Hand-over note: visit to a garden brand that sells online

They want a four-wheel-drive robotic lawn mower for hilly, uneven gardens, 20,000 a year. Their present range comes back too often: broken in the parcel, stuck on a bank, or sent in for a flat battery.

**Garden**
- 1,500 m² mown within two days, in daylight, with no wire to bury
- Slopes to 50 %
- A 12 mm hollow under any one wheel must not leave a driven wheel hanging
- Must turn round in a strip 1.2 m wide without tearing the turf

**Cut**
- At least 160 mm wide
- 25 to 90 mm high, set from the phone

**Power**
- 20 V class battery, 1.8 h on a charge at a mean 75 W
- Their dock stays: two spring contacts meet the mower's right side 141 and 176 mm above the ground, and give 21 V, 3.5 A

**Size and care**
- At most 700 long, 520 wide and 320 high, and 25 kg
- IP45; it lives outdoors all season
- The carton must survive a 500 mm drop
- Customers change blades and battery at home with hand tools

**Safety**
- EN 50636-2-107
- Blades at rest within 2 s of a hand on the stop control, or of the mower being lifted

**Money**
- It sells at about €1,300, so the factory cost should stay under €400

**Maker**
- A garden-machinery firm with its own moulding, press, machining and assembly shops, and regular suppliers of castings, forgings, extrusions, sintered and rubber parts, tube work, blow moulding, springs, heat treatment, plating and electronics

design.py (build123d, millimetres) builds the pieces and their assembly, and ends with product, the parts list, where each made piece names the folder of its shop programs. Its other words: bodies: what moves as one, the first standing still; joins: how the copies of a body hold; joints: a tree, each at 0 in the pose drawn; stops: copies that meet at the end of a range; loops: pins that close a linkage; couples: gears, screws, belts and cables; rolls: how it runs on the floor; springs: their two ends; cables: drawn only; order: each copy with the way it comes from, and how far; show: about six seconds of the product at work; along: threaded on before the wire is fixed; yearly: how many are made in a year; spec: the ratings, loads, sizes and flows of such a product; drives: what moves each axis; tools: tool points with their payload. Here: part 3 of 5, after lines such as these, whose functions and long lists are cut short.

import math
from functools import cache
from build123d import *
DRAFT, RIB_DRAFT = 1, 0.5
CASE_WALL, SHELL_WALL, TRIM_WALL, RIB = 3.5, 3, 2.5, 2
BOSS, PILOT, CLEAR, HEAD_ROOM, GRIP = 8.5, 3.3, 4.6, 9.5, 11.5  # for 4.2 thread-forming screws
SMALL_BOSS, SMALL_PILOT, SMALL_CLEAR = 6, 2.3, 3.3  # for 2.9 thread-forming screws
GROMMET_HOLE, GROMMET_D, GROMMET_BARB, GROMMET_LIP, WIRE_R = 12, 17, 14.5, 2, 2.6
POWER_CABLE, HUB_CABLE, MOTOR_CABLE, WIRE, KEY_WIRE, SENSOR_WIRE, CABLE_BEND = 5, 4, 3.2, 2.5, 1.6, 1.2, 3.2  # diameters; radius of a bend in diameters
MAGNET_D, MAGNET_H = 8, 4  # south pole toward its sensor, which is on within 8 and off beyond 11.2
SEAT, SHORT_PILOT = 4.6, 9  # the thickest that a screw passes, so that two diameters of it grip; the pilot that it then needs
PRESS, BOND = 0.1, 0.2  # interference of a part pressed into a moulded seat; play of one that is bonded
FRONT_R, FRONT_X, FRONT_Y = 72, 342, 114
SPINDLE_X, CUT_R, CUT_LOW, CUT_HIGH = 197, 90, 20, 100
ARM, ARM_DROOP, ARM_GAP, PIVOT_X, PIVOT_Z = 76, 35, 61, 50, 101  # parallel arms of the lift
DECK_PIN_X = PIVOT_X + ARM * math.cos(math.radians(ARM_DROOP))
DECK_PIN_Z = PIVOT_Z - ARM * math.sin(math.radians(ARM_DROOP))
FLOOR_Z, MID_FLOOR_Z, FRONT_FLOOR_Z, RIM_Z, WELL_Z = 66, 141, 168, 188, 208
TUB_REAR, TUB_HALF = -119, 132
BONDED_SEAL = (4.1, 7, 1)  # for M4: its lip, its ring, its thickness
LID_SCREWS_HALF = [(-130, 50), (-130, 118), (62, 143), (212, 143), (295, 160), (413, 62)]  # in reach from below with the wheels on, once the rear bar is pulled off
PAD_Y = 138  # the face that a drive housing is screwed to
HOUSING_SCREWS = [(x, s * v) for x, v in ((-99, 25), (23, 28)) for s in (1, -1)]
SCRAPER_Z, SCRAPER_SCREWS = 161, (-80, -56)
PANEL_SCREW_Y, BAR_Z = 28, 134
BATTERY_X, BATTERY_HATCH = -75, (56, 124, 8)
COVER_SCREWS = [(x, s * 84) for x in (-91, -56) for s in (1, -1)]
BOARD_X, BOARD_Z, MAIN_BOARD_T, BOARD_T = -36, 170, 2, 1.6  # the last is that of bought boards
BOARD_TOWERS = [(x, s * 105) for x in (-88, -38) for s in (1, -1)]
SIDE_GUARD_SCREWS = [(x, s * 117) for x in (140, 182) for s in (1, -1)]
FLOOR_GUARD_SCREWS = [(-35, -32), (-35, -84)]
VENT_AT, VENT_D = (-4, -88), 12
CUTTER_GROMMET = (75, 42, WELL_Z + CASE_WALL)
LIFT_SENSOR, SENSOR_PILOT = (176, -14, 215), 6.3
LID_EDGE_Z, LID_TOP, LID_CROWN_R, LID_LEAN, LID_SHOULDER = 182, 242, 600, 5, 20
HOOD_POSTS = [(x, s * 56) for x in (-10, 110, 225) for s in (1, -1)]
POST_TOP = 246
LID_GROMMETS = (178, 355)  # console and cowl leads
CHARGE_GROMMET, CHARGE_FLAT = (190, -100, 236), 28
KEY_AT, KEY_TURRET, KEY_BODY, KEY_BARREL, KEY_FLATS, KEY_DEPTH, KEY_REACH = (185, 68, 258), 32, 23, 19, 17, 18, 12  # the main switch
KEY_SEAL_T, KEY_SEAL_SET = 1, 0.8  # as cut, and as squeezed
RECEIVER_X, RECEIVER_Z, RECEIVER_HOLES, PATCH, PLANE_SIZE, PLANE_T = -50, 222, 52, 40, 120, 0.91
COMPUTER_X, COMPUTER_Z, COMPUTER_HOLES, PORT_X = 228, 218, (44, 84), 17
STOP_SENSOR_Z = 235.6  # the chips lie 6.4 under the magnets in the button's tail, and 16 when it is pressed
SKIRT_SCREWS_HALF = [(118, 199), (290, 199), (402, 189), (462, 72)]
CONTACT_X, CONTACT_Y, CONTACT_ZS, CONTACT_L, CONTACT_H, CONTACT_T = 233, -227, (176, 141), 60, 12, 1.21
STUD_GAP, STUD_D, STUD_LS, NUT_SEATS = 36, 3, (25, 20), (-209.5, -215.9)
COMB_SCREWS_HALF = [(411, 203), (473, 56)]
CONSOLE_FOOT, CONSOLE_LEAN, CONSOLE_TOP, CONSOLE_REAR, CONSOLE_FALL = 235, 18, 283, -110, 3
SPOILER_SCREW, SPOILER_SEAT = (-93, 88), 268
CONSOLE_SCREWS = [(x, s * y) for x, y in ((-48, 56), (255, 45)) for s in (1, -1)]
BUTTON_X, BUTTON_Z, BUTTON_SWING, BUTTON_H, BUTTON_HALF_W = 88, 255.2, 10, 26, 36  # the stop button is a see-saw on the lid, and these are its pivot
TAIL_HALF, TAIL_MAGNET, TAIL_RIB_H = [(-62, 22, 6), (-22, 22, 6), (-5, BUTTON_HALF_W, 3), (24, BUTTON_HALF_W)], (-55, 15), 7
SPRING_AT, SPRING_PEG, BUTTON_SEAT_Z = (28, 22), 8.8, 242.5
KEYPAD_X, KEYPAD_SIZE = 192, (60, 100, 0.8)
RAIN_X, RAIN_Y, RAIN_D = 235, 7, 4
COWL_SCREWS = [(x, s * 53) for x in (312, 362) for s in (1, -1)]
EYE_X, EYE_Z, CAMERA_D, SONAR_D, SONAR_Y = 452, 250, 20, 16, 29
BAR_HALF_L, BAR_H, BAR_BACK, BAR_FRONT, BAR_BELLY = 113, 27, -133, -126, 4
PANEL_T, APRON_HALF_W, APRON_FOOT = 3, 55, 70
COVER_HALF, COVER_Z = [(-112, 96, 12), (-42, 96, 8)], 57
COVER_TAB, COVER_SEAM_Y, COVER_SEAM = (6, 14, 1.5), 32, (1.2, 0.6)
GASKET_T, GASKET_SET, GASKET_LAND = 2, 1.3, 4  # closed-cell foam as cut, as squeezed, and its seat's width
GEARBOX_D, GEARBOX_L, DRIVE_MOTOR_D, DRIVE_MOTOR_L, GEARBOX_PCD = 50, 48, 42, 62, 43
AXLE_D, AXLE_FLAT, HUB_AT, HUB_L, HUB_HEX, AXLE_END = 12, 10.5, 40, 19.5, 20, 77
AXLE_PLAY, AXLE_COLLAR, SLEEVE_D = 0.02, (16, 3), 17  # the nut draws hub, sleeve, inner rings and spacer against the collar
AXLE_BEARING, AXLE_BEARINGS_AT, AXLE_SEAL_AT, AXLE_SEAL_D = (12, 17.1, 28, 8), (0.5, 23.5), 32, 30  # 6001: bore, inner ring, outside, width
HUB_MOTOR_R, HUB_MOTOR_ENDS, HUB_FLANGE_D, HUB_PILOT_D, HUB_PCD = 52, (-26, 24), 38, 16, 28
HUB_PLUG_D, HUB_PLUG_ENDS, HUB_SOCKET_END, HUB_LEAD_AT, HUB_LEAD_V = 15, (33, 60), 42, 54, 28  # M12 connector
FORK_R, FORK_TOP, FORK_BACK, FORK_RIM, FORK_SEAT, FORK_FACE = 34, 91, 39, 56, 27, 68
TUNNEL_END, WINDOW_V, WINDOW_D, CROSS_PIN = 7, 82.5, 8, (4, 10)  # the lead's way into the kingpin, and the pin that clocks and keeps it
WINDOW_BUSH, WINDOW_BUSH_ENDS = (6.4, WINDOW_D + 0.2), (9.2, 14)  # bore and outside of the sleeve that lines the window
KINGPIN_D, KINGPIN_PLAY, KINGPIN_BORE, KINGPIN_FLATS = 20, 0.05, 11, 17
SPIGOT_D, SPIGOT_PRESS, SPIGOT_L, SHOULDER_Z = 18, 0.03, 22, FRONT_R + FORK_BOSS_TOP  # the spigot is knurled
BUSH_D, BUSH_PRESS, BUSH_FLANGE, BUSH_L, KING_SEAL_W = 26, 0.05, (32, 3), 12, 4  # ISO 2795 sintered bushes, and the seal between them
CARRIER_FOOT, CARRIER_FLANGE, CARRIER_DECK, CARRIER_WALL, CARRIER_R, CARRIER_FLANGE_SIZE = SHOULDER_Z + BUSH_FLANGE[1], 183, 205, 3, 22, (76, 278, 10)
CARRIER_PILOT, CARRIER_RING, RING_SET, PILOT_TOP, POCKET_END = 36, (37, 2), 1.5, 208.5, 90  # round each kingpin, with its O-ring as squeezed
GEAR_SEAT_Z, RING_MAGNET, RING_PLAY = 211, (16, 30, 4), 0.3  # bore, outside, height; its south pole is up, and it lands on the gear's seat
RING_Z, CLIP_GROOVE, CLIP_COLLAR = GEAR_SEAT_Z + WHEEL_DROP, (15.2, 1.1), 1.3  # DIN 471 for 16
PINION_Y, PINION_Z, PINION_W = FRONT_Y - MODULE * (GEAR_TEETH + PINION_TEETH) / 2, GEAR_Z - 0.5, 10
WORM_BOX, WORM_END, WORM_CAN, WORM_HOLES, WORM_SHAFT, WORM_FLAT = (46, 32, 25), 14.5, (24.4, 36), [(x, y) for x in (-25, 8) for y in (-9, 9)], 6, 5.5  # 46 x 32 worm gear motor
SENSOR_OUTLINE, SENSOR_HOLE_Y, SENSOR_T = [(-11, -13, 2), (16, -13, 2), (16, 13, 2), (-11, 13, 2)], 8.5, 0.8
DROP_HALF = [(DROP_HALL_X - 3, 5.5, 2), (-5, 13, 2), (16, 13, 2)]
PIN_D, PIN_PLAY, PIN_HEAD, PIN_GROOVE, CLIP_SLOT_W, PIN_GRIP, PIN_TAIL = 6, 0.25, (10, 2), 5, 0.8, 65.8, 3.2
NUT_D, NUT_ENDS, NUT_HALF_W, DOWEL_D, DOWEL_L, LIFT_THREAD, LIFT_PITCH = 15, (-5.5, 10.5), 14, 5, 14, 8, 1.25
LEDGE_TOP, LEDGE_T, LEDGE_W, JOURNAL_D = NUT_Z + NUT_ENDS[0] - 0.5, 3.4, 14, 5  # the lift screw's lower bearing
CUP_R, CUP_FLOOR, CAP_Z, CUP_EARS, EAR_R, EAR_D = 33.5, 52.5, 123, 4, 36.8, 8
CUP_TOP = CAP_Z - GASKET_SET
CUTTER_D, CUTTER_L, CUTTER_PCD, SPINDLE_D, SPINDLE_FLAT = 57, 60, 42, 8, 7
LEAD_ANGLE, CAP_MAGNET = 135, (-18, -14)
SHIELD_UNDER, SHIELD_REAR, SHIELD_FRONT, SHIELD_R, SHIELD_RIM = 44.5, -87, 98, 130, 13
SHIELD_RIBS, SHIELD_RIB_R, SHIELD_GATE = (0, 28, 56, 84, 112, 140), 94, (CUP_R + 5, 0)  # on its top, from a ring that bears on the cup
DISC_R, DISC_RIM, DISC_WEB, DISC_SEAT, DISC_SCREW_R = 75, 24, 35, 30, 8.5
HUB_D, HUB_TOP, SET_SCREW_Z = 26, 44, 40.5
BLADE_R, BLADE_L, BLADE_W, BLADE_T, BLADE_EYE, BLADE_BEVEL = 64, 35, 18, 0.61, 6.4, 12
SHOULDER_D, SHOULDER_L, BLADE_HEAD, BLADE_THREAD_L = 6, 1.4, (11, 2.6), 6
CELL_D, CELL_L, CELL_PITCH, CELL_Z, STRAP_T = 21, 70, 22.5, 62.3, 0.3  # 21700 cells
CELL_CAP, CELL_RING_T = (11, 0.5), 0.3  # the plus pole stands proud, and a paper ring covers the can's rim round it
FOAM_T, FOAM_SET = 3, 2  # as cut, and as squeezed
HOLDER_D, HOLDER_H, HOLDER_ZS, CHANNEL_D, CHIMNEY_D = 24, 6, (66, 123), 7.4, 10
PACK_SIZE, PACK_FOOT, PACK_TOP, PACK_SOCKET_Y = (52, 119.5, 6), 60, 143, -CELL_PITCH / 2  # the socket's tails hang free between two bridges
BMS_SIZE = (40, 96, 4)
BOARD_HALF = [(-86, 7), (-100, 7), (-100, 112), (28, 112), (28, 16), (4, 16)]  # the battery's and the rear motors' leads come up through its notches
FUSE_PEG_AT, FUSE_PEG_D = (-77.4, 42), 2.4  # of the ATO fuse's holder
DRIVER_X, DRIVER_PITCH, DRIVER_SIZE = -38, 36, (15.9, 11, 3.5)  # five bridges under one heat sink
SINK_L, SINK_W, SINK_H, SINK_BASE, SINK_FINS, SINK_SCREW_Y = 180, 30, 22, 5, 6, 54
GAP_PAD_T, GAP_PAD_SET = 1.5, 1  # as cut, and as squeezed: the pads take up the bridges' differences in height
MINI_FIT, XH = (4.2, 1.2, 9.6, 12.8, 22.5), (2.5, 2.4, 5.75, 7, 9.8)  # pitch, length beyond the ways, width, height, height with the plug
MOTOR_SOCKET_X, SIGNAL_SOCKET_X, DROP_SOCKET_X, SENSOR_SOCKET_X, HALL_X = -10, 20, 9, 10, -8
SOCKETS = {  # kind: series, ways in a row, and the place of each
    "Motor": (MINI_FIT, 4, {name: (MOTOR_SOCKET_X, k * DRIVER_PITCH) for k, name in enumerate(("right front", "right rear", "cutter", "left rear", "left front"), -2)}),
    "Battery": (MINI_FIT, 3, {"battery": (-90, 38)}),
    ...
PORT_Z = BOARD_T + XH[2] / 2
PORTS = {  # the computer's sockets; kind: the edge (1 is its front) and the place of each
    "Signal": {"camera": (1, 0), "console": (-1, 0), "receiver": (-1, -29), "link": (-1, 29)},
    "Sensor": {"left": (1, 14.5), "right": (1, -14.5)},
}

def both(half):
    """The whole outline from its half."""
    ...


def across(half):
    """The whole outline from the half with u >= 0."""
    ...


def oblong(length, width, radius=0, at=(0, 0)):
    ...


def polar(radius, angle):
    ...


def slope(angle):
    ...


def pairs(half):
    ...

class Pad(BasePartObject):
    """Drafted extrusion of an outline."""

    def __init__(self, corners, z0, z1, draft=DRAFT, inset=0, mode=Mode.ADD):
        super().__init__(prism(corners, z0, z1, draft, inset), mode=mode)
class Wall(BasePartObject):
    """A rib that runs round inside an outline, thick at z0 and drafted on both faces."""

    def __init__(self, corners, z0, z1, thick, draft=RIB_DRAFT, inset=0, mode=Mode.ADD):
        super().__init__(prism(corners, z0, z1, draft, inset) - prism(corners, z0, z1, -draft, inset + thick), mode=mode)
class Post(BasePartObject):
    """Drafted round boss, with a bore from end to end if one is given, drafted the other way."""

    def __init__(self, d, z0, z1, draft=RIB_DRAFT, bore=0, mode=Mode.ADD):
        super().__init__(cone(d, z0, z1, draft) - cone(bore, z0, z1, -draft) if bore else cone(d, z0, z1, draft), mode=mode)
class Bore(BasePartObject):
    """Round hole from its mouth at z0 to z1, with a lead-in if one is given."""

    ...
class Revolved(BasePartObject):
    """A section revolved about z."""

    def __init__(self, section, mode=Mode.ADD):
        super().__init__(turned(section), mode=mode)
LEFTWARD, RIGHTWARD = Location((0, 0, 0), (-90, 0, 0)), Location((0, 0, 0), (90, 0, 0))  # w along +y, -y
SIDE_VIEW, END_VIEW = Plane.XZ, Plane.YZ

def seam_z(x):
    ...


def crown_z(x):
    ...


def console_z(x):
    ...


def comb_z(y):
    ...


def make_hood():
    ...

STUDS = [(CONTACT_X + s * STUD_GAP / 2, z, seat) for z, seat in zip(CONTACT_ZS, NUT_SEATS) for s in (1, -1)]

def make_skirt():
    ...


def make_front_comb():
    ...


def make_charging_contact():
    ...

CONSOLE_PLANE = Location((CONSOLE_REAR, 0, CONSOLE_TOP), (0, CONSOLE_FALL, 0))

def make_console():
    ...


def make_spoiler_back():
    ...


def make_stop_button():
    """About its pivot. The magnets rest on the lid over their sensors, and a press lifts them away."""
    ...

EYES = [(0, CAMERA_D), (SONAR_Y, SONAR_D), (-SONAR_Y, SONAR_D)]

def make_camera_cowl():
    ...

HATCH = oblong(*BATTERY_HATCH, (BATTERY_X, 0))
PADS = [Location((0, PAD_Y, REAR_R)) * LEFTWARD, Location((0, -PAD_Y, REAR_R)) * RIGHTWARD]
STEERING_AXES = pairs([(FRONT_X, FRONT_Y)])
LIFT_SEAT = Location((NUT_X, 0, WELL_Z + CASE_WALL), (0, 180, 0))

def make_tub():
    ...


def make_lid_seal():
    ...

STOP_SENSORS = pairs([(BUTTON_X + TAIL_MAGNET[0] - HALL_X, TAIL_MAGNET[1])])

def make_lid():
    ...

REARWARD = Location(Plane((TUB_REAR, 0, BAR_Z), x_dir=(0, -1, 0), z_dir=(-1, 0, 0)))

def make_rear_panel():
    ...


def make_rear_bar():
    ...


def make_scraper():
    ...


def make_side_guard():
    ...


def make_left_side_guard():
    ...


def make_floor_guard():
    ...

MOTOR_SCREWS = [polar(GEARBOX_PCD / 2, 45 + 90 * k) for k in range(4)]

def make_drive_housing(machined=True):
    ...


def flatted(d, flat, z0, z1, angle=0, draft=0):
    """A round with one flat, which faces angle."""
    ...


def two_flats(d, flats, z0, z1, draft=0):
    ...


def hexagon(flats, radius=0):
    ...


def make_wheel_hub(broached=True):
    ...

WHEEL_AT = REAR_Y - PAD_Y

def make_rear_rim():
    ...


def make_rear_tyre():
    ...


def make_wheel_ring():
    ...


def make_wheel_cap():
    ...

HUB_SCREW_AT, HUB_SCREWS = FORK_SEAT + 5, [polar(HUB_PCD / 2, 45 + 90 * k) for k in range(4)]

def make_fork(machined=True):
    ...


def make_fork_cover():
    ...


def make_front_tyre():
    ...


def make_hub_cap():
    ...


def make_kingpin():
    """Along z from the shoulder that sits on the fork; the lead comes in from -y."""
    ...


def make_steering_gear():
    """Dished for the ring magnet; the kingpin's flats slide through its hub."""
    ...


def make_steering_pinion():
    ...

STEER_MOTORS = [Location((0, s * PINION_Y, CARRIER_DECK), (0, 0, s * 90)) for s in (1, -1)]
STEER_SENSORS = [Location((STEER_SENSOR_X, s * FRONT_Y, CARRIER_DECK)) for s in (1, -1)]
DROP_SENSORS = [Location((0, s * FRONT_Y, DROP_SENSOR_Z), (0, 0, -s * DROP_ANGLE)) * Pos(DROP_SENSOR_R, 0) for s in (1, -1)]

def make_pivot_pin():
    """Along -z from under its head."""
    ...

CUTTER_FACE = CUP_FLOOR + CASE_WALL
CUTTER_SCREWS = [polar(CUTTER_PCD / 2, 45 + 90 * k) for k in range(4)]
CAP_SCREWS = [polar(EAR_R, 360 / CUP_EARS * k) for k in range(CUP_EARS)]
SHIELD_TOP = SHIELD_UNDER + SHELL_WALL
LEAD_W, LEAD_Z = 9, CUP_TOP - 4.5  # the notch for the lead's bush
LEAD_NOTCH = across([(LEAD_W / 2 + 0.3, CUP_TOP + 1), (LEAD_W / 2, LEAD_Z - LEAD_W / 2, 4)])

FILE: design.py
def make_carrier_cap():
    with BuildPart() as cap:
        with Locations(*CAP_SCREWS):
            Post(EAR_D, 0, -GASKET_SET, 2)  # stops the gasket's squeeze
        Bore(2 * CUP_R + 0.6, 0, -GASKET_SET)
        with Locations(*CAP_SCREWS):
            Post(EAR_D + 1, 0, TRIM_WALL - 1, 2)
        Post(2 * CUP_R, 0, TRIM_WALL, 2)
        with Locations(*CAP_SCREWS):
            Bore(SMALL_CLEAR, -GASKET_SET, TRIM_WALL)
        Post(2 * (CUP_R - CASE_WALL) - 0.5, 0, -3.5, DRAFT, bore=2 * (CUP_R - CASE_WALL - RIB))
        with Locations(Rot(0, 0, LEAD_ANGLE)):
            Pad(oblong(8, LEAD_W + 4, 0, (CUP_R - CASE_WALL, 0)), -3.5, 0, 0, mode=Mode.SUBTRACT)
        with Locations(CAP_MAGNET):
            for z in (-RIB, MAGNET_H):
                Post(MAGNET_D + 4, 0, z, DRAFT)
            Bore(MAGNET_D + BOND, MAGNET_H, 0, lead=0.3)
    return cap.part


def make_cap_gasket():
    with BuildPart() as gasket:
        Post(2 * CUP_R, 0, GASKET_T, 0, bore=2 * (CUP_R - CASE_WALL))
    return gasket.part


def shield_section(depth):
    """Radius and height of the shield's top face, or of a face depth under it."""
    return [(0, SHIELD_TOP - depth), (104 - depth / 4, SHIELD_TOP - depth, 40 - depth), (121 - depth, 32 - depth / 2, 20 - depth), (125 - depth, SHIELD_RIM + SHELL_WALL - depth), (SHIELD_R, SHIELD_RIM + SHELL_WALL - depth)]


SHIELD_PLAN_HALF = [(SHIELD_REAR, 140), (54, 140), (55, 90, 40), (72, 60, 60), (SHIELD_FRONT, 22, 40)]


def make_cutter_shield():
    with BuildPart() as shield:
        Revolved(shield_section(0) + shield_section(SHELL_WALL)[::-1])
        Post(2 * (CUP_R - 1.5), SHIELD_TOP - 1, CUP_FLOOR, DRAFT, bore=2 * (CUP_R - 1.5 - TRIM_WALL))
        with Locations(*[Rot(0, 0, a) * SIDE_VIEW.location for a in sorted({s * a for a in SHIELD_RIBS for s in (1, -1)})]):
            Pad([(CUP_R - 3, SHIELD_TOP - 1), (CUP_R - 3, CUP_FLOOR - 0.2), (SHIELD_RIB_R - 25, CUP_FLOOR - 0.2), (SHIELD_RIB_R, SHIELD_TOP - 1)], -RIB / 2, RIB / 2, 0)
        with Locations(SHIELD_GATE):
            Post(5, SHIELD_TOP - 1, CUP_FLOOR, DRAFT)
        Pad(both(SHIELD_PLAN_HALF), SHIELD_RIM - 1, CUP_FLOOR + 1, RIB_DRAFT, mode=Mode.INTERSECT)
        with Locations(*[Rot(0, 0, s * a) for a in range(72, 130, 5) for s in (1, -1)]):
            Pad(oblong(5, 3.5, 0, (SHIELD_R, 0)), SHIELD_RIM - 1, SHIELD_RIM + SHELL_WALL + 1, 0, mode=Mode.SUBTRACT)
        Bore(29.4, SHIELD_UNDER, SHIELD_TOP)
        with Locations(*CUTTER_SCREWS):
            Bore(4.5, SHIELD_UNDER, SHIELD_TOP)
    return shield.part


BLADE_ANGLES = (60, 180, 300)
DISC_SCREWS = [polar(DISC_SCREW_R, a + 60) for a in BLADE_ANGLES]
BLADE_WASHER = (4.3, 9, 0.8)  # ISO 7089 M4
BLADE_SEAT = CUT_LOW + SHOULDER_L + BLADE_WASHER[2]


def disc_section(depth):
    """Radius and height of the disc's underside, or of a face depth over it."""
    seat = DISC_SEAT - SHELL_WALL
    return [(0, seat + depth), (16.1 - depth, seat + depth), (16.5 - depth, DISC_WEB + depth), (24 + depth / 5, DISC_WEB + depth, 10), (54 + depth / 5, DISC_RIM + depth, 20), (DISC_R - depth, DISC_RIM + depth), (DISC_R + 0.2 - depth, DISC_RIM + 6)]


def make_cutting_disc():
    with BuildPart() as disc:
        Revolved(disc_section(0) + disc_section(SHELL_WALL)[::-1])
        with PolarLocations(BLADE_R, 3, BLADE_ANGLES[0]):
            Post(11, DISC_RIM + 1, BLADE_SEAT, 2)
            Post(11, DISC_RIM + 1, BLADE_SEAT + 9.5, 2)
            Bore(5, BLADE_SEAT, BLADE_SEAT + 7.5)  # for an M4 heat-set insert
        with Locations(*DISC_SCREWS):
            Bore(4.5, DISC_SEAT - SHELL_WALL, DISC_SEAT)
    return disc.part


def make_disc_hub():
    """Along z from the face that the disc is screwed to."""
    high, r = HUB_TOP - DISC_SEAT, HUB_D / 2
    with BuildPart() as hub:
        Revolved([(SPINDLE_D / 2, 0), (r - 0.5, 0), (r, 0.5), (r, high - 0.5), (r - 0.5, high), (SPINDLE_D / 2 + 0.5, high), (SPINDLE_D / 2, high - 0.5)])
        with Locations(*DISC_SCREWS):
            Bore(4, 0, high)
        with Locations(END_VIEW * Location((0, SET_SCREW_Z - DISC_SEAT))):
            Bore(4, -r, 0)
    return hub.part


BLADE_TIP = CUT_R - BLADE_R
BLADE_OUTLINE = oblong(BLADE_L, BLADE_W, 0, (BLADE_TIP - BLADE_L / 2, 0))


def make_blade():
    land = BLADE_T / slope(BLADE_BEVEL)
    with BuildPart() as blade:
        with BuildSketch(END_VIEW.offset(BLADE_TIP - BLADE_L)):
            Polygon(*across([(BLADE_W / 2, 0), (BLADE_W / 2 - land, BLADE_T)]), align=None)
        extrude(amount=BLADE_L, dir=(1, 0, 0))
        Hole(BLADE_EYE / 2)
    return blade.part


BLADE_SOCKET = (3, 1.6)  # across the flats, deep


def make_blade_screw():
    """Along -z from under its head."""
    (head, high), tip = BLADE_HEAD, -SHOULDER_L - BLADE_THREAD_L
    with BuildPart() as screw:
        Revolved([(0, high), (head / 2, high, 1.2), (head / 2, 0), (SHOULDER_D / 2, 0), (SHOULDER_D / 2, -SHOULDER_L), (2, -SHOULDER_L), (2, tip), (0, tip)])
        Pad(hexagon(BLADE_SOCKET[0]), high, high - BLADE_SOCKET[1], 0, mode=Mode.SUBTRACT)
    return screw.part


RAIN_HEAD, RAIN_L = (8, 2), 13


def make_rain_electrode():
    with BuildPart() as pin:
        Revolved([(0, RAIN_HEAD[1]), (RAIN_HEAD[0] / 2, RAIN_HEAD[1], 1), (RAIN_HEAD[0] / 2, 0), (RAIN_D / 2, 0), (RAIN_D / 2, 0.5 - RAIN_L), (RAIN_D / 2 - 0.5, -RAIN_L), (0, -RAIN_L)])
    return pin.part


# ---- Battery and boards
COVER_TOP = FLOOR_Z - GASKET_SET
PACK_OUTLINE = oblong(*PACK_SIZE)
CELL_TOP = CELL_Z + CELL_L
BMS_Z = CELL_TOP + STRAP_T + FOAM_SET
PACK_WINDOW = (SOCKETS["Battery"][1] * MINI_FIT[0] + MINI_FIT[1] + 2, MINI_FIT[2] + 2, 1)
GASKET_OUTLINE = oblong(*[size + k * GASKET_LAND for size, k in zip(BATTERY_HATCH, (2, 2, 1))], (BATTERY_X, 0))


def make_battery_cover():
    with BuildPart() as cover:
        Pad(both(COVER_HALF), COVER_TOP, COVER_Z, 10)
        Pad(oblong(*COVER_TAB, (COVER_HALF[0][0] - 1, 0)), COVER_TOP, COVER_TOP - SHELL_WALL, 3)
        Pad(both(COVER_HALF), COVER_TOP, PACK_FOOT, 10, inset=TRIM_WALL, mode=Mode.SUBTRACT)
        Pad(oblong(100, COVER_SEAM[0], 0, (BATTERY_X, COVER_SEAM_Y)), COVER_Z, COVER_Z + COVER_SEAM[1], 10, mode=Mode.SUBTRACT)
        Wall(GASKET_OUTLINE, PACK_FOOT - 1, COVER_TOP, GASKET_LAND + 0.2, inset=-0.1)  # the gasket's seat
        with Locations((BATTERY_X, 0)):
            Wall(PACK_OUTLINE, PACK_FOOT - 1, PACK_FOOT + 1.5, 2.4, inset=-2.5)  # locates the case for welding
        with Locations(*COVER_SCREWS):
            Post(HEAD_ROOM + 3.5, COVER_Z + 1, FLOOR_Z, DRAFT)
            Bore(BOSS + 0.5, COVER_Z, FLOOR_Z - SEAT, DRAFT)
            Bore(CLEAR, COVER_Z, FLOOR_Z)
        with Locations(*pairs([(BATTERY_X, COVER_SCREWS[0][1])])):
            Bore(3, COVER_Z, PACK_FOOT)  # drains
    return cover.part


def make_battery_gasket():
    with BuildPart() as gasket:
        Pad(GASKET_OUTLINE, 0, GASKET_T, 0)
        Pad(HATCH, 0, GASKET_T, 0, mode=Mode.SUBTRACT)
    return gasket.part


def make_battery_case():
    with BuildPart() as case:
        Pad(PACK_OUTLINE, PACK_FOOT, PACK_TOP, RIB_DRAFT)
        Pad(PACK_OUTLINE, PACK_FOOT, PACK_TOP - RIB, RIB_DRAFT, inset=RIB, mode=Mode.SUBTRACT)
        with Locations(*pairs([(0, 25)])):
            Pad(oblong(PACK_SIZE[0] - 4, 1.6), PACK_TOP - 1, BMS_Z + BMS_SIZE[2], RIB_DRAFT)  # hold the stack down
        Pad(oblong(*PACK_WINDOW, (0, PACK_SOCKET_Y)), PACK_TOP - RIB, PACK_TOP, 0, mode=Mode.SUBTRACT)
    return case.part


CELLS = [(s * CELL_PITCH / 2, k * CELL_PITCH) for k in range(-2, 3) for s in (1, -1)]
CHANNELS = [(0, (k + 0.5) * CELL_PITCH) for k in range(-2, 2)]  # between the cells, for the wires
FOAM_OUTLINE, FOAM_WINDOW = oblong(2 * CELL_PITCH, 5 * CELL_PITCH, 5), oblong(12, 15, 3)


def make_cell_holder():
    with BuildPart() as holder:
        with Locations(*CELLS):
            Post(HOLDER_D, 0, HOLDER_H, DRAFT)
        Pad(oblong(CELL_PITCH + 1, 4 * CELL_PITCH + 1), 0, HOLDER_H)
        with Locations(*CELLS):
            for end in (0, HOLDER_H):
                Bore(CELL_D + 2 * BOND, HOLDER_H / 2, end, -DRAFT)
        with Locations(*CHANNELS[::2]):  # these keep the wires off the upper bridges, and carry the protection board
            Post(CHIMNEY_D, HOLDER_H, BMS_Z - HOLDER_ZS[1], DRAFT)
        with Locations(*CHANNELS):
            Bore(CHANNEL_D, 0, BMS_Z - HOLDER_ZS[1], RIB_DRAFT)
    return holder.part


def make_cell_pad():
    with BuildPart() as pad:
        Pad(FOAM_OUTLINE, 0, FOAM_T, 0)
        with Locations(*CHANNELS):
            Pad(FOAM_WINDOW, 0, FOAM_T, 0, mode=Mode.SUBTRACT)
    return pad.part


STRAP_W, STRAP_HOLE, STRAP_TAB = 12, CHIMNEY_D + 0.6, (4, 13)
STRAP_L = CELL_PITCH + STRAP_W
BRIDGE_OUTLINE = oblong(STRAP_L, STRAP_L, 2)
END_STRAP_OUTLINE = across([(STRAP_L / 2, -STRAP_W / 2, 2), (STRAP_L / 2, STRAP_W / 2, 2), (STRAP_TAB[0], STRAP_W / 2, 1), (*STRAP_TAB, 1)])


def make_cell_bridge():
    """Joins two pairs of cells in series."""
    with BuildPart() as bridge:
        Pad(BRIDGE_OUTLINE, 0, STRAP_T, 0)
        Hole(STRAP_HOLE / 2)
    return bridge.part


def make_end_strap():
    with BuildPart() as strap:
        Pad(END_STRAP_OUTLINE, 0, STRAP_T, 0)
    return strap.part


SINK_SCREWS = pairs([(DRIVER_X, SINK_SCREW_Y)])
BOARD_HOLES = [(x - BOARD_X, y) for x, y in BOARD_TOWERS + SINK_SCREWS]
BOARD_OUTLINE = both([(x - BOARD_X, y, 3) for x, y in BOARD_HALF])
BOARD_HOLE = 3.2


def make_main_board():
    with BuildPart() as board:
        Pad(BOARD_OUTLINE, 0, MAIN_BOARD_T, 0)
        with Locations(*BOARD_HOLES):
            Hole(BOARD_HOLE / 2)
        with Locations(Pos(-BOARD_X, 0) * Pos(FUSE_PEG_AT)):
            Hole(FUSE_PEG_D / 2)
    return board.part


FIN_T = 1.8
FIN_PITCH = (SINK_W - FIN_T) / (SINK_FINS - 1)
SINK_SECTION = [(SINK_W / 2, 0), (-SINK_W / 2, 0)] + [(k * FIN_PITCH - SINK_W / 2 + u, z) for k in range(SINK_FINS) for u, z in ((0, SINK_BASE), (0, SINK_H), (FIN_T, SINK_H), (FIN_T, SINK_BASE))][1:-1]


def make_heat_sink():
    with BuildPart() as sink:
        with Locations(SIDE_VIEW):
            Pad(SINK_SECTION, -SINK_L / 2, SINK_L / 2, 0)
        with Locations(*pairs([(0, SINK_SCREW_Y)])):
            Bore(3, 0, SINK_BASE)
    return sink.part


PLANE_OUTLINE, PLANE_WINDOW = oblong(PLANE_SIZE, PLANE_SIZE, 20), oblong(PATCH + 2, PATCH + 2, 5)


def make_ground_plane():
    with BuildPart() as plane:
        Pad(PLANE_OUTLINE, 0, PLANE_T, 0)
        Pad(PLANE_WINDOW, 0, PLANE_T, 0, mode=Mode.SUBTRACT)
        with GridLocations(RECEIVER_HOLES, RECEIVER_HOLES, 2, 2):
            Hole(BOARD_HOLE / 2)
    return plane.part


def sensor_board(corners):
    with BuildPart() as board:
        Pad(corners, 0, SENSOR_T, 0)
        with Locations(*pairs([(0, SENSOR_HOLE_Y)])):
            Hole(BOARD_HOLE / 2)
    return board.part


def make_hall_board():
    return sensor_board(SENSOR_OUTLINE)


def make_drop_board():
    """Reaches over the steering gear to the ring magnet."""
    return sensor_board(both(DROP_HALF))


# ---- Bought parts
def make_pan_screw(d, length, head, high, point=0):
    """A pan head screw; one with a point forms its own thread."""
    tip = [(d / 2, point - length), (0.1 * d, -length)] if point else [(d / 2, 0.12 * d - length), (0.38 * d, -length)]
    with BuildPart() as screw:
        Revolved([(0, high), (0.31 * head, high), (head / 2, 0.5 * high), (head / 2, 0), (d / 2, 0), *tip, (0, -length)])
        for angle in (0, 90):
            with Locations(Rot(0, 0, angle)):
                Pad(oblong(0.55 * head, 0.12 * head), high, 0.45 * high, 0, mode=Mode.SUBTRACT)
    return screw.part


def make_socket_screw(d, length, head, high, crown, key):
    with BuildPart() as screw:
        Revolved([(0, high), (crown / 2, high), (head / 2, max(high - (head - crown) / 2, 0.4)), (head / 2, 0), (d / 2, 0), (d / 2, 0.12 * d - length), (0.38 * d, -length), (0, -length)])
        Pad(hexagon(key), high, 0.45 * high, 0, mode=Mode.SUBTRACT)
    return screw.part


def make_set_screw(d=4, length=10):
    with BuildPart() as screw:
        Revolved([(0, 0), (d / 2, 0), (d / 2, 0.5 - length), (d / 2 - 0.5, -length), (0, -length)])
        Pad(hexagon(d / 2), 0, -2.3, 0, mode=Mode.SUBTRACT)
    return screw.part


def make_nut(d, flats, high, collar=0):
    with BuildPart() as nut:
        Pad(hexagon(flats), 0, high, 0)
        if collar:
            Post(0.94 * flats, high, high + collar, 20)
        Hole(d / 2)
    return nut.part


def make_ring(bore, outside, z0, z1):
    """A washer, a bearing's ring, an insert."""
    with BuildPart() as ring:
        Post(outside, z0, z1, 0, bore=bore)
    return ring.part


def make_rod(d, length, edge=0.3):
    """A dowel, a stud, a magnet."""
    with BuildPart() as rod:
        Post(d, 0, length, 0)
        chamfer(rod.edges().filter_by(GeomType.CIRCLE), edge)
    return rod.part


def make_cell():
    """From its minus pole."""
    (cap, high), r = CELL_CAP, CELL_D / 2
    with BuildPart() as cell:
        Revolved([(0, 0), (r, 0, 0.6), (r, CELL_L - high, 0.6), (cap / 2, CELL_L - high), (cap / 2, CELL_L), (0, CELL_L)])
    return cell.part


def make_flanged_bush():
    with BuildPart() as bush:
        Post(BUSH_FLANGE[0], 0, -BUSH_FLANGE[1], 0)
        Post(BUSH_D + BUSH_PRESS, 0, BUSH_L, 0)
        Bore(KINGPIN_D, -BUSH_FLANGE[1], BUSH_L, lead=0.5)
    return bush.part

def make_o_ring(bore, cord):
    with BuildPart() as ring:
        Torus((bore + cord) / 2, cord / 2)
    return ring.part


SEAL_WIDTH = 7


def make_shaft_seal(d, outside, width=SEAL_WIDTH):
    """DIN 3760 type A, its air side on z = 0."""
    r, room = d / 2, (outside - d) / 2
    case = [(0.93, 0), (1, 0.1), (1, 0.9), (0.93, 1), (0.76, 1), (0.72, 0.95), (0.72, 0.28)]
    lip = [(0.3, 0.28), (0.25, 0.42), (0.36, 0.6), (0.36, 0.88), (0.23, 0.95), (0, 0.72), (0.205, 0.28), (0.22, 0)]
    with BuildPart() as seal:
        Revolved([(r + a * room, b * width) for a, b in case] + [(r + a * width, b * width) for a, b in lip])
    return seal.part


def make_circlip():
    """DIN 471 16 x 1."""
    with BuildPart() as clip:
        with BuildSketch():
            with Locations((0, 0.5)):
                Circle(9.3)
            with Locations((0, -8.6)):
                RectangleRounded(10, 5, 1)
            Circle(CLIP_GROOVE[0] / 2, mode=Mode.SUBTRACT)
            Rectangle(3.3, 14, align=(Align.CENTER, Align.MAX), mode=Mode.SUBTRACT)
            with Locations((-3.3, -9.2), (3.3, -9.2)):
                Circle(0.85, mode=Mode.SUBTRACT)
        extrude(amount=1)
    return clip.part


def make_e_clip():
    """DIN 6799 5."""
    with BuildPart() as clip:
        with BuildSketch():
            Circle(5.5)
            Circle(PIN_GROOVE / 2, mode=Mode.SUBTRACT)
            Rectangle(6, 4.1, align=(Align.MIN, Align.CENTER), mode=Mode.SUBTRACT)
        extrude(amount=0.7)
    return clip.part


THREE_WIRES, TWO_WIRES = [polar(WIRE_R, a) for a in (0, 120, 240)], [polar(WIRE_R, a) for a in (0, 180)]


def make_grommet(d, holes):
    neck, lip = GROMMET_HOLE / 2 + 0.6, GROMMET_D / 2
    with BuildPart() as grommet:
        Revolved([(0, GROMMET_LIP), (lip, GROMMET_LIP, 0.8), (lip, 0), (neck, 0), (neck, -CASE_WALL), (GROMMET_BARB / 2, -CASE_WALL), (neck - 1, -CASE_WALL - GROMMET_LIP), (0, -CASE_WALL - GROMMET_LIP)])
        with Locations(*holes):
            Hole(d / 2)
    return grommet.part


def make_lead_bush():
    """Fills the notch in the cutter's cup; along z from the spindle's axis."""
    with BuildPart() as bush:
        Pad(LEAD_NOTCH, CUP_R - CASE_WALL - 0.4, CUP_R - 0.4, 0, inset=-0.5)
        Pad(oblong(2 * LEAD_W, 4, 0, (0, CUP_TOP + 2)), 0, CUP_R, 0, mode=Mode.SUBTRACT)
        with Locations((0, LEAD_Z)):
            Bore(POWER_CABLE, 0, CUP_R)
    return bush.part


def plug_outline(series, ways, inset=0):
    """A socket's outline along y; the cut corner is its key."""
    pitch, ends, width, *_ = series
    x, y = width / 2 - inset, (ways * pitch + ends) / 2 - inset
    return [(-x, -y), (x, -y), (x, y - 1), (x - 1, y), (-x, y)]


def latch(series):
    """Where a plug's barb stands: on its long side, under the socket's rim."""
    return SIDE_VIEW * Location((0.7 - series[2] / 2, series[3] - 1.5))


def make_socket(series, ways):
    with BuildPart() as socket:
        Pad(plug_outline(series, ways), 0, series[3], 0)
        Pad(plug_outline(series, ways, 0.7), 2, series[3], 0, mode=Mode.SUBTRACT)
        with Locations(latch(series)):
            Pad(oblong(2, 1.8, 0, (-0.5, -0.8)), -1.6, 1.6, 0, mode=Mode.SUBTRACT)
    return socket.part


def make_plug(series, ways):
    with BuildPart() as plug:
        Pad(plug_outline(series, ways, 0.75), 2, series[3] + 0.2, 0)
        Pad(plug_outline(series, ways), series[3] + 0.2, series[4], 0)
        with Locations(latch(series)):
            Pad([(0.2, 0), (-0.4, 0), (0.2, -1.6)], -1.5, 1.5, 0)
    return plug.part


def make_driver():
    length, width, high = DRIVER_SIZE
    with BuildPart() as chip:
        Pad(oblong(width, length), 0, high, 5)
    return chip.part


def make_vent():
    with BuildPart() as vent:
        Post(VENT_D + 7, 0, 0.5, 0)
    return vent.part


TERMINAL_T = 0.8


def make_ring_terminal():
    with BuildPart() as terminal:
        Pad(oblong(14, 5.6, 2.5, (4.2, 0)), 0, TERMINAL_T, 0)
        with Locations(END_VIEW * Location((0, 2))):
            Post(4, 6, 14, 0)
        Bore(3.2, 0, TERMINAL_T)
    return terminal.part


def make_gearmotor_case():
    """Three planetary stages ahead of a brushless motor with its Hall board, from the mounting face."""
    back, recess = -GEARBOX_L - DRIVE_MOTOR_L, AXLE_COLLAR[1]
    with BuildPart() as case:
        Revolved([(0, -14), (AXLE_D / 2 + 0.05, -14), (AXLE_D / 2 + 0.05, -recess), (AXLE_COLLAR[0] / 2 + 1, -recess), (AXLE_COLLAR[0] / 2 + 1, 0), (GEARBOX_D / 2, 0), (GEARBOX_D / 2, -GEARBOX_L, 1.5), (DRIVE_MOTOR_D / 2, -GEARBOX_L), (DRIVE_MOTOR_D / 2, back, 2), (0, back)])
        with Locations(*MOTOR_SCREWS):
            Bore(4, 0, -8)
    return case.part


AXLE_SHOULDER = HUB_AT + HUB_L - 0.5


def make_gearmotor_shaft():
    r, (collar, thick), seat = (AXLE_D - AXLE_PLAY) / 2, AXLE_COLLAR, AXLE_BEARINGS_AT[0]
    with BuildPart() as shaft:
        Revolved([(0, -13.9), (r, -13.9), (r, seat - thick), (collar / 2, seat - thick), (collar / 2, seat), (r, seat), (r, AXLE_SHOULDER - 1), (r - 1, AXLE_SHOULDER), (4, AXLE_SHOULDER), (4, AXLE_END), (0, AXLE_END)])
        Pad(oblong(2 * AXLE_D, AXLE_D, 0, (0, AXLE_FLAT)), HUB_AT - 1, AXLE_SHOULDER, 0, mode=Mode.SUBTRACT)
    return shaft.part


HUB_JOURNAL_R = 8.5


def make_hub_stator():
    """The stator and gear carrier, with the flange, pilot and M12 socket that they end in."""
    flange, pilot = HUB_FLANGE_D / 2, HUB_PILOT_D / 2
    with BuildPart() as stator:
        Revolved([(0, -21), (HUB_JOURNAL_R, -21), (HUB_JOURNAL_R, -16), (42, -16, 2), (42, 14, 2), (flange, 14), (flange, FORK_SEAT), (pilot, FORK_SEAT), (pilot, HUB_SCREW_AT - 1), (pilot - 0.5, HUB_SCREW_AT - 0.5), (6, HUB_SCREW_AT - 0.5), (6, HUB_SOCKET_END), (0, HUB_SOCKET_END)])
        with Locations(*HUB_SCREWS):
            Bore(5, FORK_SEAT, FORK_SEAT - 10)
    return stator.part


def make_hub_rotor():
    inner, outer = HUB_MOTOR_ENDS
    journal, flange = HUB_JOURNAL_R + 0.05, HUB_FLANGE_D / 2 + 0.05
    with BuildPart() as rotor:
        Revolved([(0, inner), (HUB_MOTOR_R + 0.3, inner, 1), (HUB_MOTOR_R + 0.3, outer), (flange, outer), (flange, 14.1), (43, 14.1), (43, -16.1), (journal, -16.1), (journal, -21.5), (0, -21.5)])
    return rotor.part


def make_hub_plug():
    with BuildPart() as plug:
        Post(HUB_PLUG_D, *HUB_PLUG_ENDS, 0)
        with Locations(Pos(0, 0, HUB_LEAD_AT) * LEFTWARD):
            Post(HUB_PLUG_D - 4, 0, HUB_LEAD_V, 3)
        Bore(12, HUB_PLUG_ENDS[0], HUB_SOCKET_END)
    return plug.part


KEY_CORE_D, KEY_BOW = 12, (16, 4, 1.5)


def make_key_switch():
    """From the face that seals against the lid."""
    with BuildPart() as switch:
        Post(KEY_BODY, 0, -KEY_DEPTH, 0)
        add(two_flats(KEY_BARREL, KEY_FLATS, 0, KEY_REACH))
        Bore(KEY_CORE_D + 0.1, KEY_REACH, -KEY_DEPTH / 2)
    return switch.part


def make_key():
    """With the lock's core that it turns."""
    with BuildPart() as key:
        Post(KEY_CORE_D, -KEY_DEPTH / 2, KEY_REACH + 0.5, 0)
        Pad(oblong(*KEY_BOW), KEY_REACH + 0.5, KEY_REACH + 14, 3)
    return key.part


def make_gap_pad():
    length, width, _ = DRIVER_SIZE
    with BuildPart() as pad:
        Pad(oblong(width - 1, length - 1), 0, GAP_PAD_T, 0)
    return pad.part


def make_worm_case():
    """Gearbox, motor and encoder, from the mounting face."""
    (length, width, high), (can, can_l) = WORM_BOX, WORM_CAN
    with BuildPart() as case:
        Pad(oblong(length, width, 3, (WORM_END - length / 2, 0)), 0, -high, 0)
        Post(10, 0, 0.8, 0)
        with Locations(END_VIEW * Location((0, -high / 2, WORM_END - length))):
            Revolved([(0, 0), (can / 2, 0), (can / 2, -can_l, 1.5), (0, -can_l)])
        Bore(WORM_SHAFT + 0.1, 1, 3 - high)
        with Locations(*WORM_HOLES):
            Bore(3, 0, -6)
    return case.part


def make_worm_shaft():
    shoulder = PINION_Z - CARRIER_DECK
    with BuildPart() as shaft:
        Post(WORM_SHAFT, 3.1 - WORM_BOX[2], shoulder, 0)
        add(flatted(WORM_SHAFT, WORM_FLAT, shoulder, shoulder + PINION_W))
    return shaft.part


LIFT_SCREW_L = WELL_Z + CASE_WALL + GASKET_SET - LEDGE_TOP - 0.3


def make_lift_screw():
    with BuildPart() as screw:
        Post(WORM_SHAFT, 3.1 - WORM_BOX[2], 4, 0)
        Post(LIFT_THREAD, 4, LIFT_SCREW_L, 0)
        Post(JOURNAL_D, LIFT_SCREW_L, LIFT_SCREW_L + LEDGE_T + 0.3, 0)
    return screw.part


def make_cutter_case():
    with BuildPart() as case:
        Revolved([(0, CUTTER_L - 6), (SPINDLE_D / 2 + 0.05, CUTTER_L - 6), (SPINDLE_D / 2 + 0.05, -2), (9, -2), (9, 0), (CUTTER_D / 2, 0, 1), (CUTTER_D / 2, CUTTER_L - 5, 2), (15, CUTTER_L - 5), (15, CUTTER_L, 2), (0, CUTTER_L)])
        with Locations(*CUTTER_SCREWS):
            Bore(4, 0, 10)
    return case.part


def make_cutter_shaft():
    with BuildPart() as shaft:
        Post(SPINDLE_D, CUTTER_L - 6.1, DISC_SEAT + 0.5 - CUTTER_FACE, 0)
        with Locations((-SPINDLE_FLAT, 0, SET_SCREW_Z - CUTTER_FACE)):  # the flat ends short of the tip, so that the hub can't drop off
            Pad(oblong(SPINDLE_D, SPINDLE_D), -3, 3, 0, mode=Mode.SUBTRACT)
    return shaft.part


PORTS_AT = {kind: [Location((edge * PORT_X, y, PORT_Z), (0, 0, 90 - 90 * edge)) * Rot(0, 90, 0) for edge, y in places.values()] for kind, places in PORTS.items()}


def make_computer():
    length, width = (size + 10 for size in COMPUTER_HOLES)
    sockets = [place * make_socket(*SOCKETS[kind][:2]) for kind, places in PORTS_AT.items() for place in places]
    with BuildPart() as module:
        Pad(oblong(length, width, 3), 0, BOARD_T, 0)
        Pad(oblong(2 * PORT_X, width - 24, 2), BOARD_T, 8, 0)
        with GridLocations(0, 6, 1, 11):
            Pad(oblong(2 * PORT_X, 1.6), 8, 16, 0)  # the heat spreader's fins
        add(sockets)
        with GridLocations(*COMPUTER_HOLES, 2, 2):
            Hole(BOARD_HOLE / 2)
    return module.part


def make_receiver():
    with BuildPart() as module:
        Pad(oblong(RECEIVER_HOLES + 10, RECEIVER_HOLES + 10, 3), 0, -BOARD_T, 0)
        Pad(oblong(PATCH, PATCH, 4), 0, 10, 0)  # the ceramic patch
        Pad(oblong(30, 24, 1), -BOARD_T, -BOARD_T - 3, 0)
        with GridLocations(RECEIVER_HOLES, RECEIVER_HOLES, 2, 2):
            Hole(BOARD_HOLE / 2)
    return module.part


def make_eye(d, length):
    """A sealed barrel behind a bezel: the camera, an ultrasonic sensor."""
    with BuildPart() as eye:
        Revolved([(0, 1), (d / 2 - 3, 1), (d / 2 - 2.5, 1.6), (d / 2 + 1.5, 1.6, 0.6), (d / 2 + 1.5, 0), (d / 2, 0), (d / 2, -length, 1), (0, -length)])
    return eye.part


CAMERA_L, SONAR_L = 30, 22


def make_keypad():
    length, width, thick = KEYPAD_SIZE
    with BuildPart() as keypad:
        Pad(oblong(length, width, 8), 0, thick, 0)
        with GridLocations(24, 28, 2, 3):
            Post(14, thick, thick + 0.5, 45)
    return keypad.part


def make_protection_board():
    length, width, high = BMS_SIZE
    socket = make_socket(*SOCKETS["Battery"][:2])
    with BuildPart() as board:
        Pad(oblong(length, width, 2), 0, BOARD_T, 0)
        Pad(oblong(length - 10, width - 30, 1), BOARD_T, high, 0)
        Pad(oblong(*PACK_WINDOW, (0, PACK_SOCKET_Y)), BOARD_T, high, 0, mode=Mode.SUBTRACT)
        with Locations(Location((0, PACK_SOCKET_Y, BOARD_T), (0, 0, 90))):
            add(socket)
    return board.part


BUTTON_SPRING = {"wire": 0.9, "outer": 11.5, "active_coils": 8, "free_length": 44, "fitted_length": round(BUTTON_Z + BUTTON_H - TRIM_WALL - BUTTON_SEAT_Z, 1)}


def make_button_spring():
    with BuildPart() as spring:
        Post(BUTTON_SPRING["outer"], 0, BUTTON_SPRING["fitted_length"], 0, bore=BUTTON_SPRING["outer"] - 2 * BUTTON_SPRING["wire"])
    return spring.part


# ---- Where things stand
OVER = Rot(180, 0, 0)  # for what goes in from below
REAR_WHEELS = [pad * Pos(0, 0, WHEEL_AT) for pad in PADS]
FRONT_WHEELS = [Location((x, y, FRONT_R), (0, 0, 180 * (y > 0))) * RIGHTWARD for x, y in STEERING_AXES]
STEER_MOTORS_AT = [Pos(FRONT_X, 0) * place for place in STEER_MOTORS]
SPINDLE, LIFT_MOTOR_AT = Pos(SPINDLE_X, 0), Pos(0, 0, GASKET_SET) * LIFT_SEAT
ARMS_AT = [Location((PIVOT_X, 0, PIVOT_Z + k * ARM_GAP), (0, ARM_DROOP, 0)) for k in (0, 1)]
PINS = [(x, z + k * ARM_GAP) for x, z in ((PIVOT_X, PIVOT_Z), (DECK_PIN_X, DECK_PIN_Z)) for k in (0, 1)]
PINS_AT = [Pos(x, -PIN_GRIP / 2 + 0.1, z) * RIGHTWARD for x, z in PINS]
BLADES_AT = [SPINDLE * Rot(0, 0, a) * Pos(BLADE_R, 0, CUT_LOW) for a in BLADE_ANGLES]
KINGPINS_AT = [Location((x, y, SHOULDER_Z), (0, 0, 180 * (y > 0))) for x, y in STEERING_AXES]
# a board's chip is on its underside; all but the lift's lie turned over, so that each chip's marked face is toward its magnet
STEER_SENSORS_AT, DROP_SENSORS_AT = ([Pos(FRONT_X, 0, SENSOR_T) * place * OVER for place in places] for places in (STEER_SENSORS, DROP_SENSORS))
CASE_SENSORS_AT = [Location(LIFT_SENSOR, (0, 0, 180)), *[Pos(x, y, STOP_SENSOR_Z) * OVER for x, y in STOP_SENSORS]]
SENSORS_AT = STEER_SENSORS_AT + CASE_SENSORS_AT + DROP_SENSORS_AT
BUTTON_AT, KEY_SWITCH_AT, CHARGE_SEAL_AT = Pos(BUTTON_X, 0, BUTTON_Z), Pos(KEY_AT) * Pos(0, 0, -CASE_WALL - KEY_SEAL_SET), Location(CHARGE_GROMMET, (0, 0, 90))
CELLS_AT = [Location((BATTERY_X + x, y, CELL_Z + CELL_L / 2), (180 * (k // 2 % 2), 0, 0)) * Pos(0, 0, -CELL_L / 2) for k, (x, y) in enumerate(CELLS)]
BOARD_TOP = BOARD_Z + MAIN_BOARD_T
SINK_Z = BOARD_TOP + DRIVER_SIZE[2] + GAP_PAD_SET
DRIVERS_AT = [Pos(DRIVER_X, k * DRIVER_PITCH, BOARD_TOP) for k in range(-2, 3)]
LID_SEALS_AT = [Location((x, 0, LID_TOP), (0, 0, turn)) for x, turn in zip(LID_GROMMETS, (180, 0))]
SOCKETS_AT = {kind: [Pos(x, y, BOARD_TOP) for x, y in places.values()] for kind, (_, _, places) in SOCKETS.items()}
SOCKETS_AT["Sensor"] += [place * Pos(SENSOR_SOCKET_X, 0, SENSOR_T) for place in SENSORS_AT]
SCRAPERS_AT = [Pos(0, PAD_Y, SCRAPER_Z) * LEFTWARD, Pos(0, -PAD_Y, SCRAPER_Z) * RIGHTWARD]
STRAP_ZS = (CELL_Z - STRAP_T, CELL_TOP)
COMPUTER_AT, PACK_SOCKET_AT = Pos(COMPUTER_X, 0, COMPUTER_Z), Location((BATTERY_X, PACK_SOCKET_Y, BMS_Z + BOARD_T), (0, 0, 90))
M3_NUT_H, WHEEL_WASHER_T, CLAMP_Z = 2.4, 2, SHIELD_UNDER - BONDED_SEAL[2]
BEARING_ENDS = [w + AXLE_BEARING[3] for w in AXLE_BEARINGS_AT]
RAIN_Z = console_z(RAIN_X) + 0.5

if __name__ == "__main__":
    screw = make_pan_screw(4.2, 13, 8, 3.5, 3.4)
    small_screw, short_screw = make_pan_screw(2.9, 9.5, 5.5, 2.4, 2.3), make_pan_screw(2.9, 6.5, 5.5, 2.4, 2.3)
    m3_screw, m3_short = make_pan_screw(3, 8, 5.6, 2.4), make_pan_screw(3, 6, 5.6, 2.4)
    m4_screw, m4_long = make_pan_screw(4, 10, 8, 3.1), make_pan_screw(4, 20, 8, 3.1)
    cap_screw, button_screw, hub_screw = make_socket_screw(4, 10, 7, 4, 6.3, 3), make_socket_screw(4, 10, 7.6, 2.2, 3.6, 2.5), make_socket_screw(5, 12, 8.5, 5, 7.6, 4)
    magnet, wire_seal, worm_case, hall_board = make_rod(MAGNET_D, MAGNET_H), make_grommet(WIRE, THREE_WIRES), make_worm_case(), make_hall_board()
    housing, motor_case, motor_shaft, housing_ring = make_drive_housing(), make_gearmotor_case(), make_gearmotor_shaft(), make_o_ring(GEARBOX_D, 3)
    axle_inner, axle_outer = make_ring(*AXLE_BEARING[:2], 0, AXLE_BEARING[3]), make_ring(AXLE_BEARING[1] + 0.1, AXLE_BEARING[2], 0, AXLE_BEARING[3])
    spacer, sleeve = make_ring(AXLE_D, SLEEVE_D, BEARING_ENDS[0], AXLE_BEARINGS_AT[1]), make_ring(AXLE_D, SLEEVE_D, BEARING_ENDS[1], HUB_AT)
    flanged_bush, plain_bush, ring_magnet = make_flanged_bush(), make_ring(KINGPIN_D, BUSH_D + BUSH_PRESS, -BUSH_L, 0), make_ring(*RING_MAGNET[:2], 0, RING_MAGNET[2])
    axle_seal, king_seal, carrier_ring = make_shaft_seal(SLEEVE_D, AXLE_SEAL_D), make_shaft_seal(KINGPIN_D - KINGPIN_PLAY, BUSH_D + BUSH_PRESS, KING_SEAL_W), make_o_ring(*CARRIER_RING)
    hub, rim, tyre, ring, cap, scraper = make_wheel_hub(), make_rear_rim(), make_rear_tyre(), make_wheel_ring(), make_wheel_cap(), make_scraper()
    wheel_washer, wheel_nut, hub_plug, m3_nut = make_ring(8.4, 24, 0, WHEEL_WASHER_T), make_nut(8, 13, 6.8, 2.4), make_hub_plug(), make_nut(3, 5.5, M3_NUT_H)
    fork, fork_cover, front_tyre, hub_cap, stator, rotor = make_fork(), make_fork_cover(), make_front_tyre(), make_hub_cap(), make_hub_stator(), make_hub_rotor()
    kingpin, gear, pinion, worm_shaft, cross_pin, circlip = make_kingpin(), make_steering_gear(), make_steering_pinion(), make_worm_shaft(), make_rod(CROSS_PIN[0] + BUSH_PRESS, CROSS_PIN[1]), make_circlip()
    pin, e_clip, dowel, insert, blade, blade_screw = make_pivot_pin(), make_e_clip(), make_rod(DOWEL_D, DOWEL_L, 0.5), make_ring(4, 5, -6, 0), make_blade(), make_blade_screw()
    contact, studs, terminal, sonar, electrode = make_charging_contact(), [make_rod(STUD_D, length) for length in STUD_LS], make_ring_terminal(), make_eye(SONAR_D, SONAR_L), make_rain_electrode()
    cell, cell_pad, bridge, end_strap = make_cell(), make_cell_pad(), make_cell_bridge(), make_end_strap()
    cell_ring = make_ring(CELL_CAP[0] + 0.5, CELL_D - 0.4, 0, CELL_RING_T)
    spring, drop_board, holder, cable_bush = make_button_spring(), make_drop_board(), make_cell_holder(), make_ring(HUB_CABLE, KINGPIN_BORE + 1, 0, 10)
    window_bush = make_ring(*WINDOW_BUSH, *WINDOW_BUSH_ENDS)
    blade_washer, bonded_seal = (make_ring(bore, outside, 0, thick) for bore, outside, thick in (BLADE_WASHER, BONDED_SEAL))
    driver, gap_pad, sink_spacer = make_driver(), make_gap_pad(), make_ring(3.2, 6, 0, SINK_Z - BOARD_TOP)
    m3_long, sink_screw = make_pan_screw(3, 10, 5.6, 2.4), make_pan_screw(3, 12, 5.6, 2.4)
    sockets, plugs = ({kind: make(series, ways) for kind, (series, ways, _) in SOCKETS.items()} for make in (make_socket, make_plug))
    assembly = Compound(children=[
        Location() * make_tub(),  # Tub-1
        Pos(0, 0, RIM_Z) * make_lid_seal(),  # Lid seal-1
        Location() * make_lid(),  # Lid-1
        *[Pos(x, y, RIM_Z - CASE_WALL) * OVER * screw for x, y in pairs(LID_SCREWS_HALF)],  # Lid screw
        Pos(*CUTTER_GROMMET) * make_grommet(POWER_CABLE, [(0, 0)]),  # Cutter grommet-1
        CHARGE_SEAL_AT * make_grommet(WIRE, TWO_WIRES),  # Charge grommet-1
        *[place * wire_seal for place in LID_SEALS_AT],  # Lid grommet
        Pos(*VENT_AT, FLOOR_Z + CASE_WALL) * make_vent(),  # Vent-1
        Location() * make_hood(),  # Hood-1
        *[Pos(x, y, POST_TOP + SHELL_WALL) * screw for x, y in HOOD_POSTS],  # Hood screw
        Location() * make_skirt(),  # Skirt-1
        *[Pos(x, y, seam_z(x) + 0.5 - SEAT) * OVER * screw for x, y in pairs(SKIRT_SCREWS_HALF)],  # Skirt screw
        Location() * make_front_comb(),  # Front comb-1
        *[Pos(x, y, comb_z(y) - 0.5) * OVER * screw for x, y in pairs(COMB_SCREWS_HALF)],  # Comb screw
        *[Pos(CONTACT_X, CONTACT_Y, z) * RIGHTWARD * contact for z in CONTACT_ZS],  # Charging contact
        *[Pos(x, CONTACT_Y - CONTACT_T, z) * LEFTWARD * studs[0] for x, z, _ in STUDS[:2]],  # Upper contact stud
        *[Pos(x, CONTACT_Y - CONTACT_T, z) * LEFTWARD * studs[1] for x, z, _ in STUDS[2:]],  # Lower contact stud
        *[Pos(x, seat, z) * LEFTWARD * m3_nut for x, z, seat in STUDS],  # Contact nut
        *[Pos(x, seat + M3_NUT_H, z) * LEFTWARD * terminal for x, z, seat in STUDS[1::2]],  # Ring terminal
        *[Pos(x, seat + M3_NUT_H + k % 2 * TERMINAL_T, z) * LEFTWARD * m3_nut for k, (x, z, seat) in enumerate(STUDS)],  # Second contact nut
        Location() * make_camera_cowl(),  # Camera cowl-1
        *[Pos(x, y, crown_z(x) + 0.5 - SEAT) * OVER * screw for x, y in COWL_SCREWS],  # Cowl screw
        Location((EYE_X, 0, EYE_Z), (0, 90, 0)) * make_eye(CAMERA_D, CAMERA_L),  # Camera-1
        *[Location((EYE_X, y, EYE_Z), (0, 90, 0)) * sonar for y, _ in EYES[1:]],  # Ultrasonic sensor
        Location() * make_console(),  # Console-1
        *[Pos(x, y, crown_z(x) + 0.5 + SHELL_WALL) * screw for x, y in CONSOLE_SCREWS],  # Console screw
        Location() * make_spoiler_back(),  # Spoiler back-1
        *[Pos(x, y, SPOILER_SEAT) * OVER * small_screw for x, y in pairs([SPOILER_SCREW])],  # Spoiler screw
        CONSOLE_PLANE * Pos(KEYPAD_X - CONSOLE_REAR, 0) * make_keypad(),  # Keypad-1
        *[Pos(x, y, RAIN_Z) * electrode for x, y in pairs([(RAIN_X, RAIN_Y)])],  # Rain electrode
        BUTTON_AT * make_stop_button(),  # Stop button-1
        *[Pos(BUTTON_X + x, y, BUTTON_SEAT_Z) * spring for x, y in pairs([SPRING_AT])],  # Button spring
        *[Pos(BUTTON_X + x, y, BUTTON_SEAT_Z + 0.3) * magnet for x, y in pairs([TAIL_MAGNET])],  # Button magnet
        KEY_SWITCH_AT * make_key_switch(),  # Main switch-1
        KEY_SWITCH_AT * make_key(),  # Main switch key-1
        KEY_SWITCH_AT * make_ring(KEY_BARREL, KEY_BODY, 0, KEY_SEAL_T),  # Switch seal-1
        Pos(KEY_AT) * make_nut(KEY_BARREL, 22, 3),  # Switch nut-1
        REARWARD * make_rear_panel(),  # Rear panel-1
        *[REARWARD * Pos(s * PANEL_SCREW_Y, 0, PANEL_T) * screw for s in (1, -1)],  # Panel screw
        REARWARD * Pos(0, 0, TUB_REAR - BAR_FRONT) * make_rear_bar(),  # Rear bar-1
        *[place * scraper for place in SCRAPERS_AT],  # Scraper
        *[place * Pos(x, 0, SEAT) * screw for place in SCRAPERS_AT for x in SCRAPER_SCREWS],  # Scraper screw
        Location() * make_side_guard(),  # Side guard-1
        Location() * make_left_side_guard(),  # Left side guard-1
        Location() * make_floor_guard(),  # Floor guard-1
        *[Pos(x, y, z - SHELL_WALL) * OVER * screw for z, places in ((MID_FLOOR_Z, SIDE_GUARD_SCREWS), (FLOOR_Z, FLOOR_GUARD_SCREWS)) for x, y in places],  # Guard screw
        *[pad * housing for pad in PADS],  # Drive housing
        *[pad * Pos(x, v, SEAT) * screw for pad in PADS for x, v in HOUSING_SCREWS],  # Housing screw
        *[pad * Pos(0, 0, -1.15) * housing_ring for pad in PADS],  # Housing O-ring
        *[pad * motor_case for pad in PADS],  # Rear gearmotor
        *[pad * motor_shaft for pad in PADS],  # Rear axle
        *[pad * Pos(x, v, CASE_WALL) * bonded_seal for pad in PADS for x, v in MOTOR_SCREWS],  # Gearmotor screw seal
        *[pad * Pos(x, v, CASE_WALL + BONDED_SEAL[2]) * cap_screw for pad in PADS for x, v in MOTOR_SCREWS],  # Gearmotor screw
        *[pad * Pos(0, 0, w) * axle_outer for pad in PADS for w in AXLE_BEARINGS_AT],  # Axle bearing outer
        *[pad * Pos(0, 0, w) * axle_inner for pad in PADS for w in AXLE_BEARINGS_AT],  # Axle bearing inner
        *[pad * spacer for pad in PADS],  # Axle spacer
        *[pad * sleeve for pad in PADS],  # Seal sleeve
        *[pad * Pos(0, 0, AXLE_SEAL_AT + SEAL_WIDTH) * OVER * axle_seal for pad in PADS],  # Axle seal
        *[pad * Pos(0, 0, HUB_AT) * hub for pad in PADS],  # Wheel hub
        *[wheel * rim for wheel in REAR_WHEELS],  # Rear rim
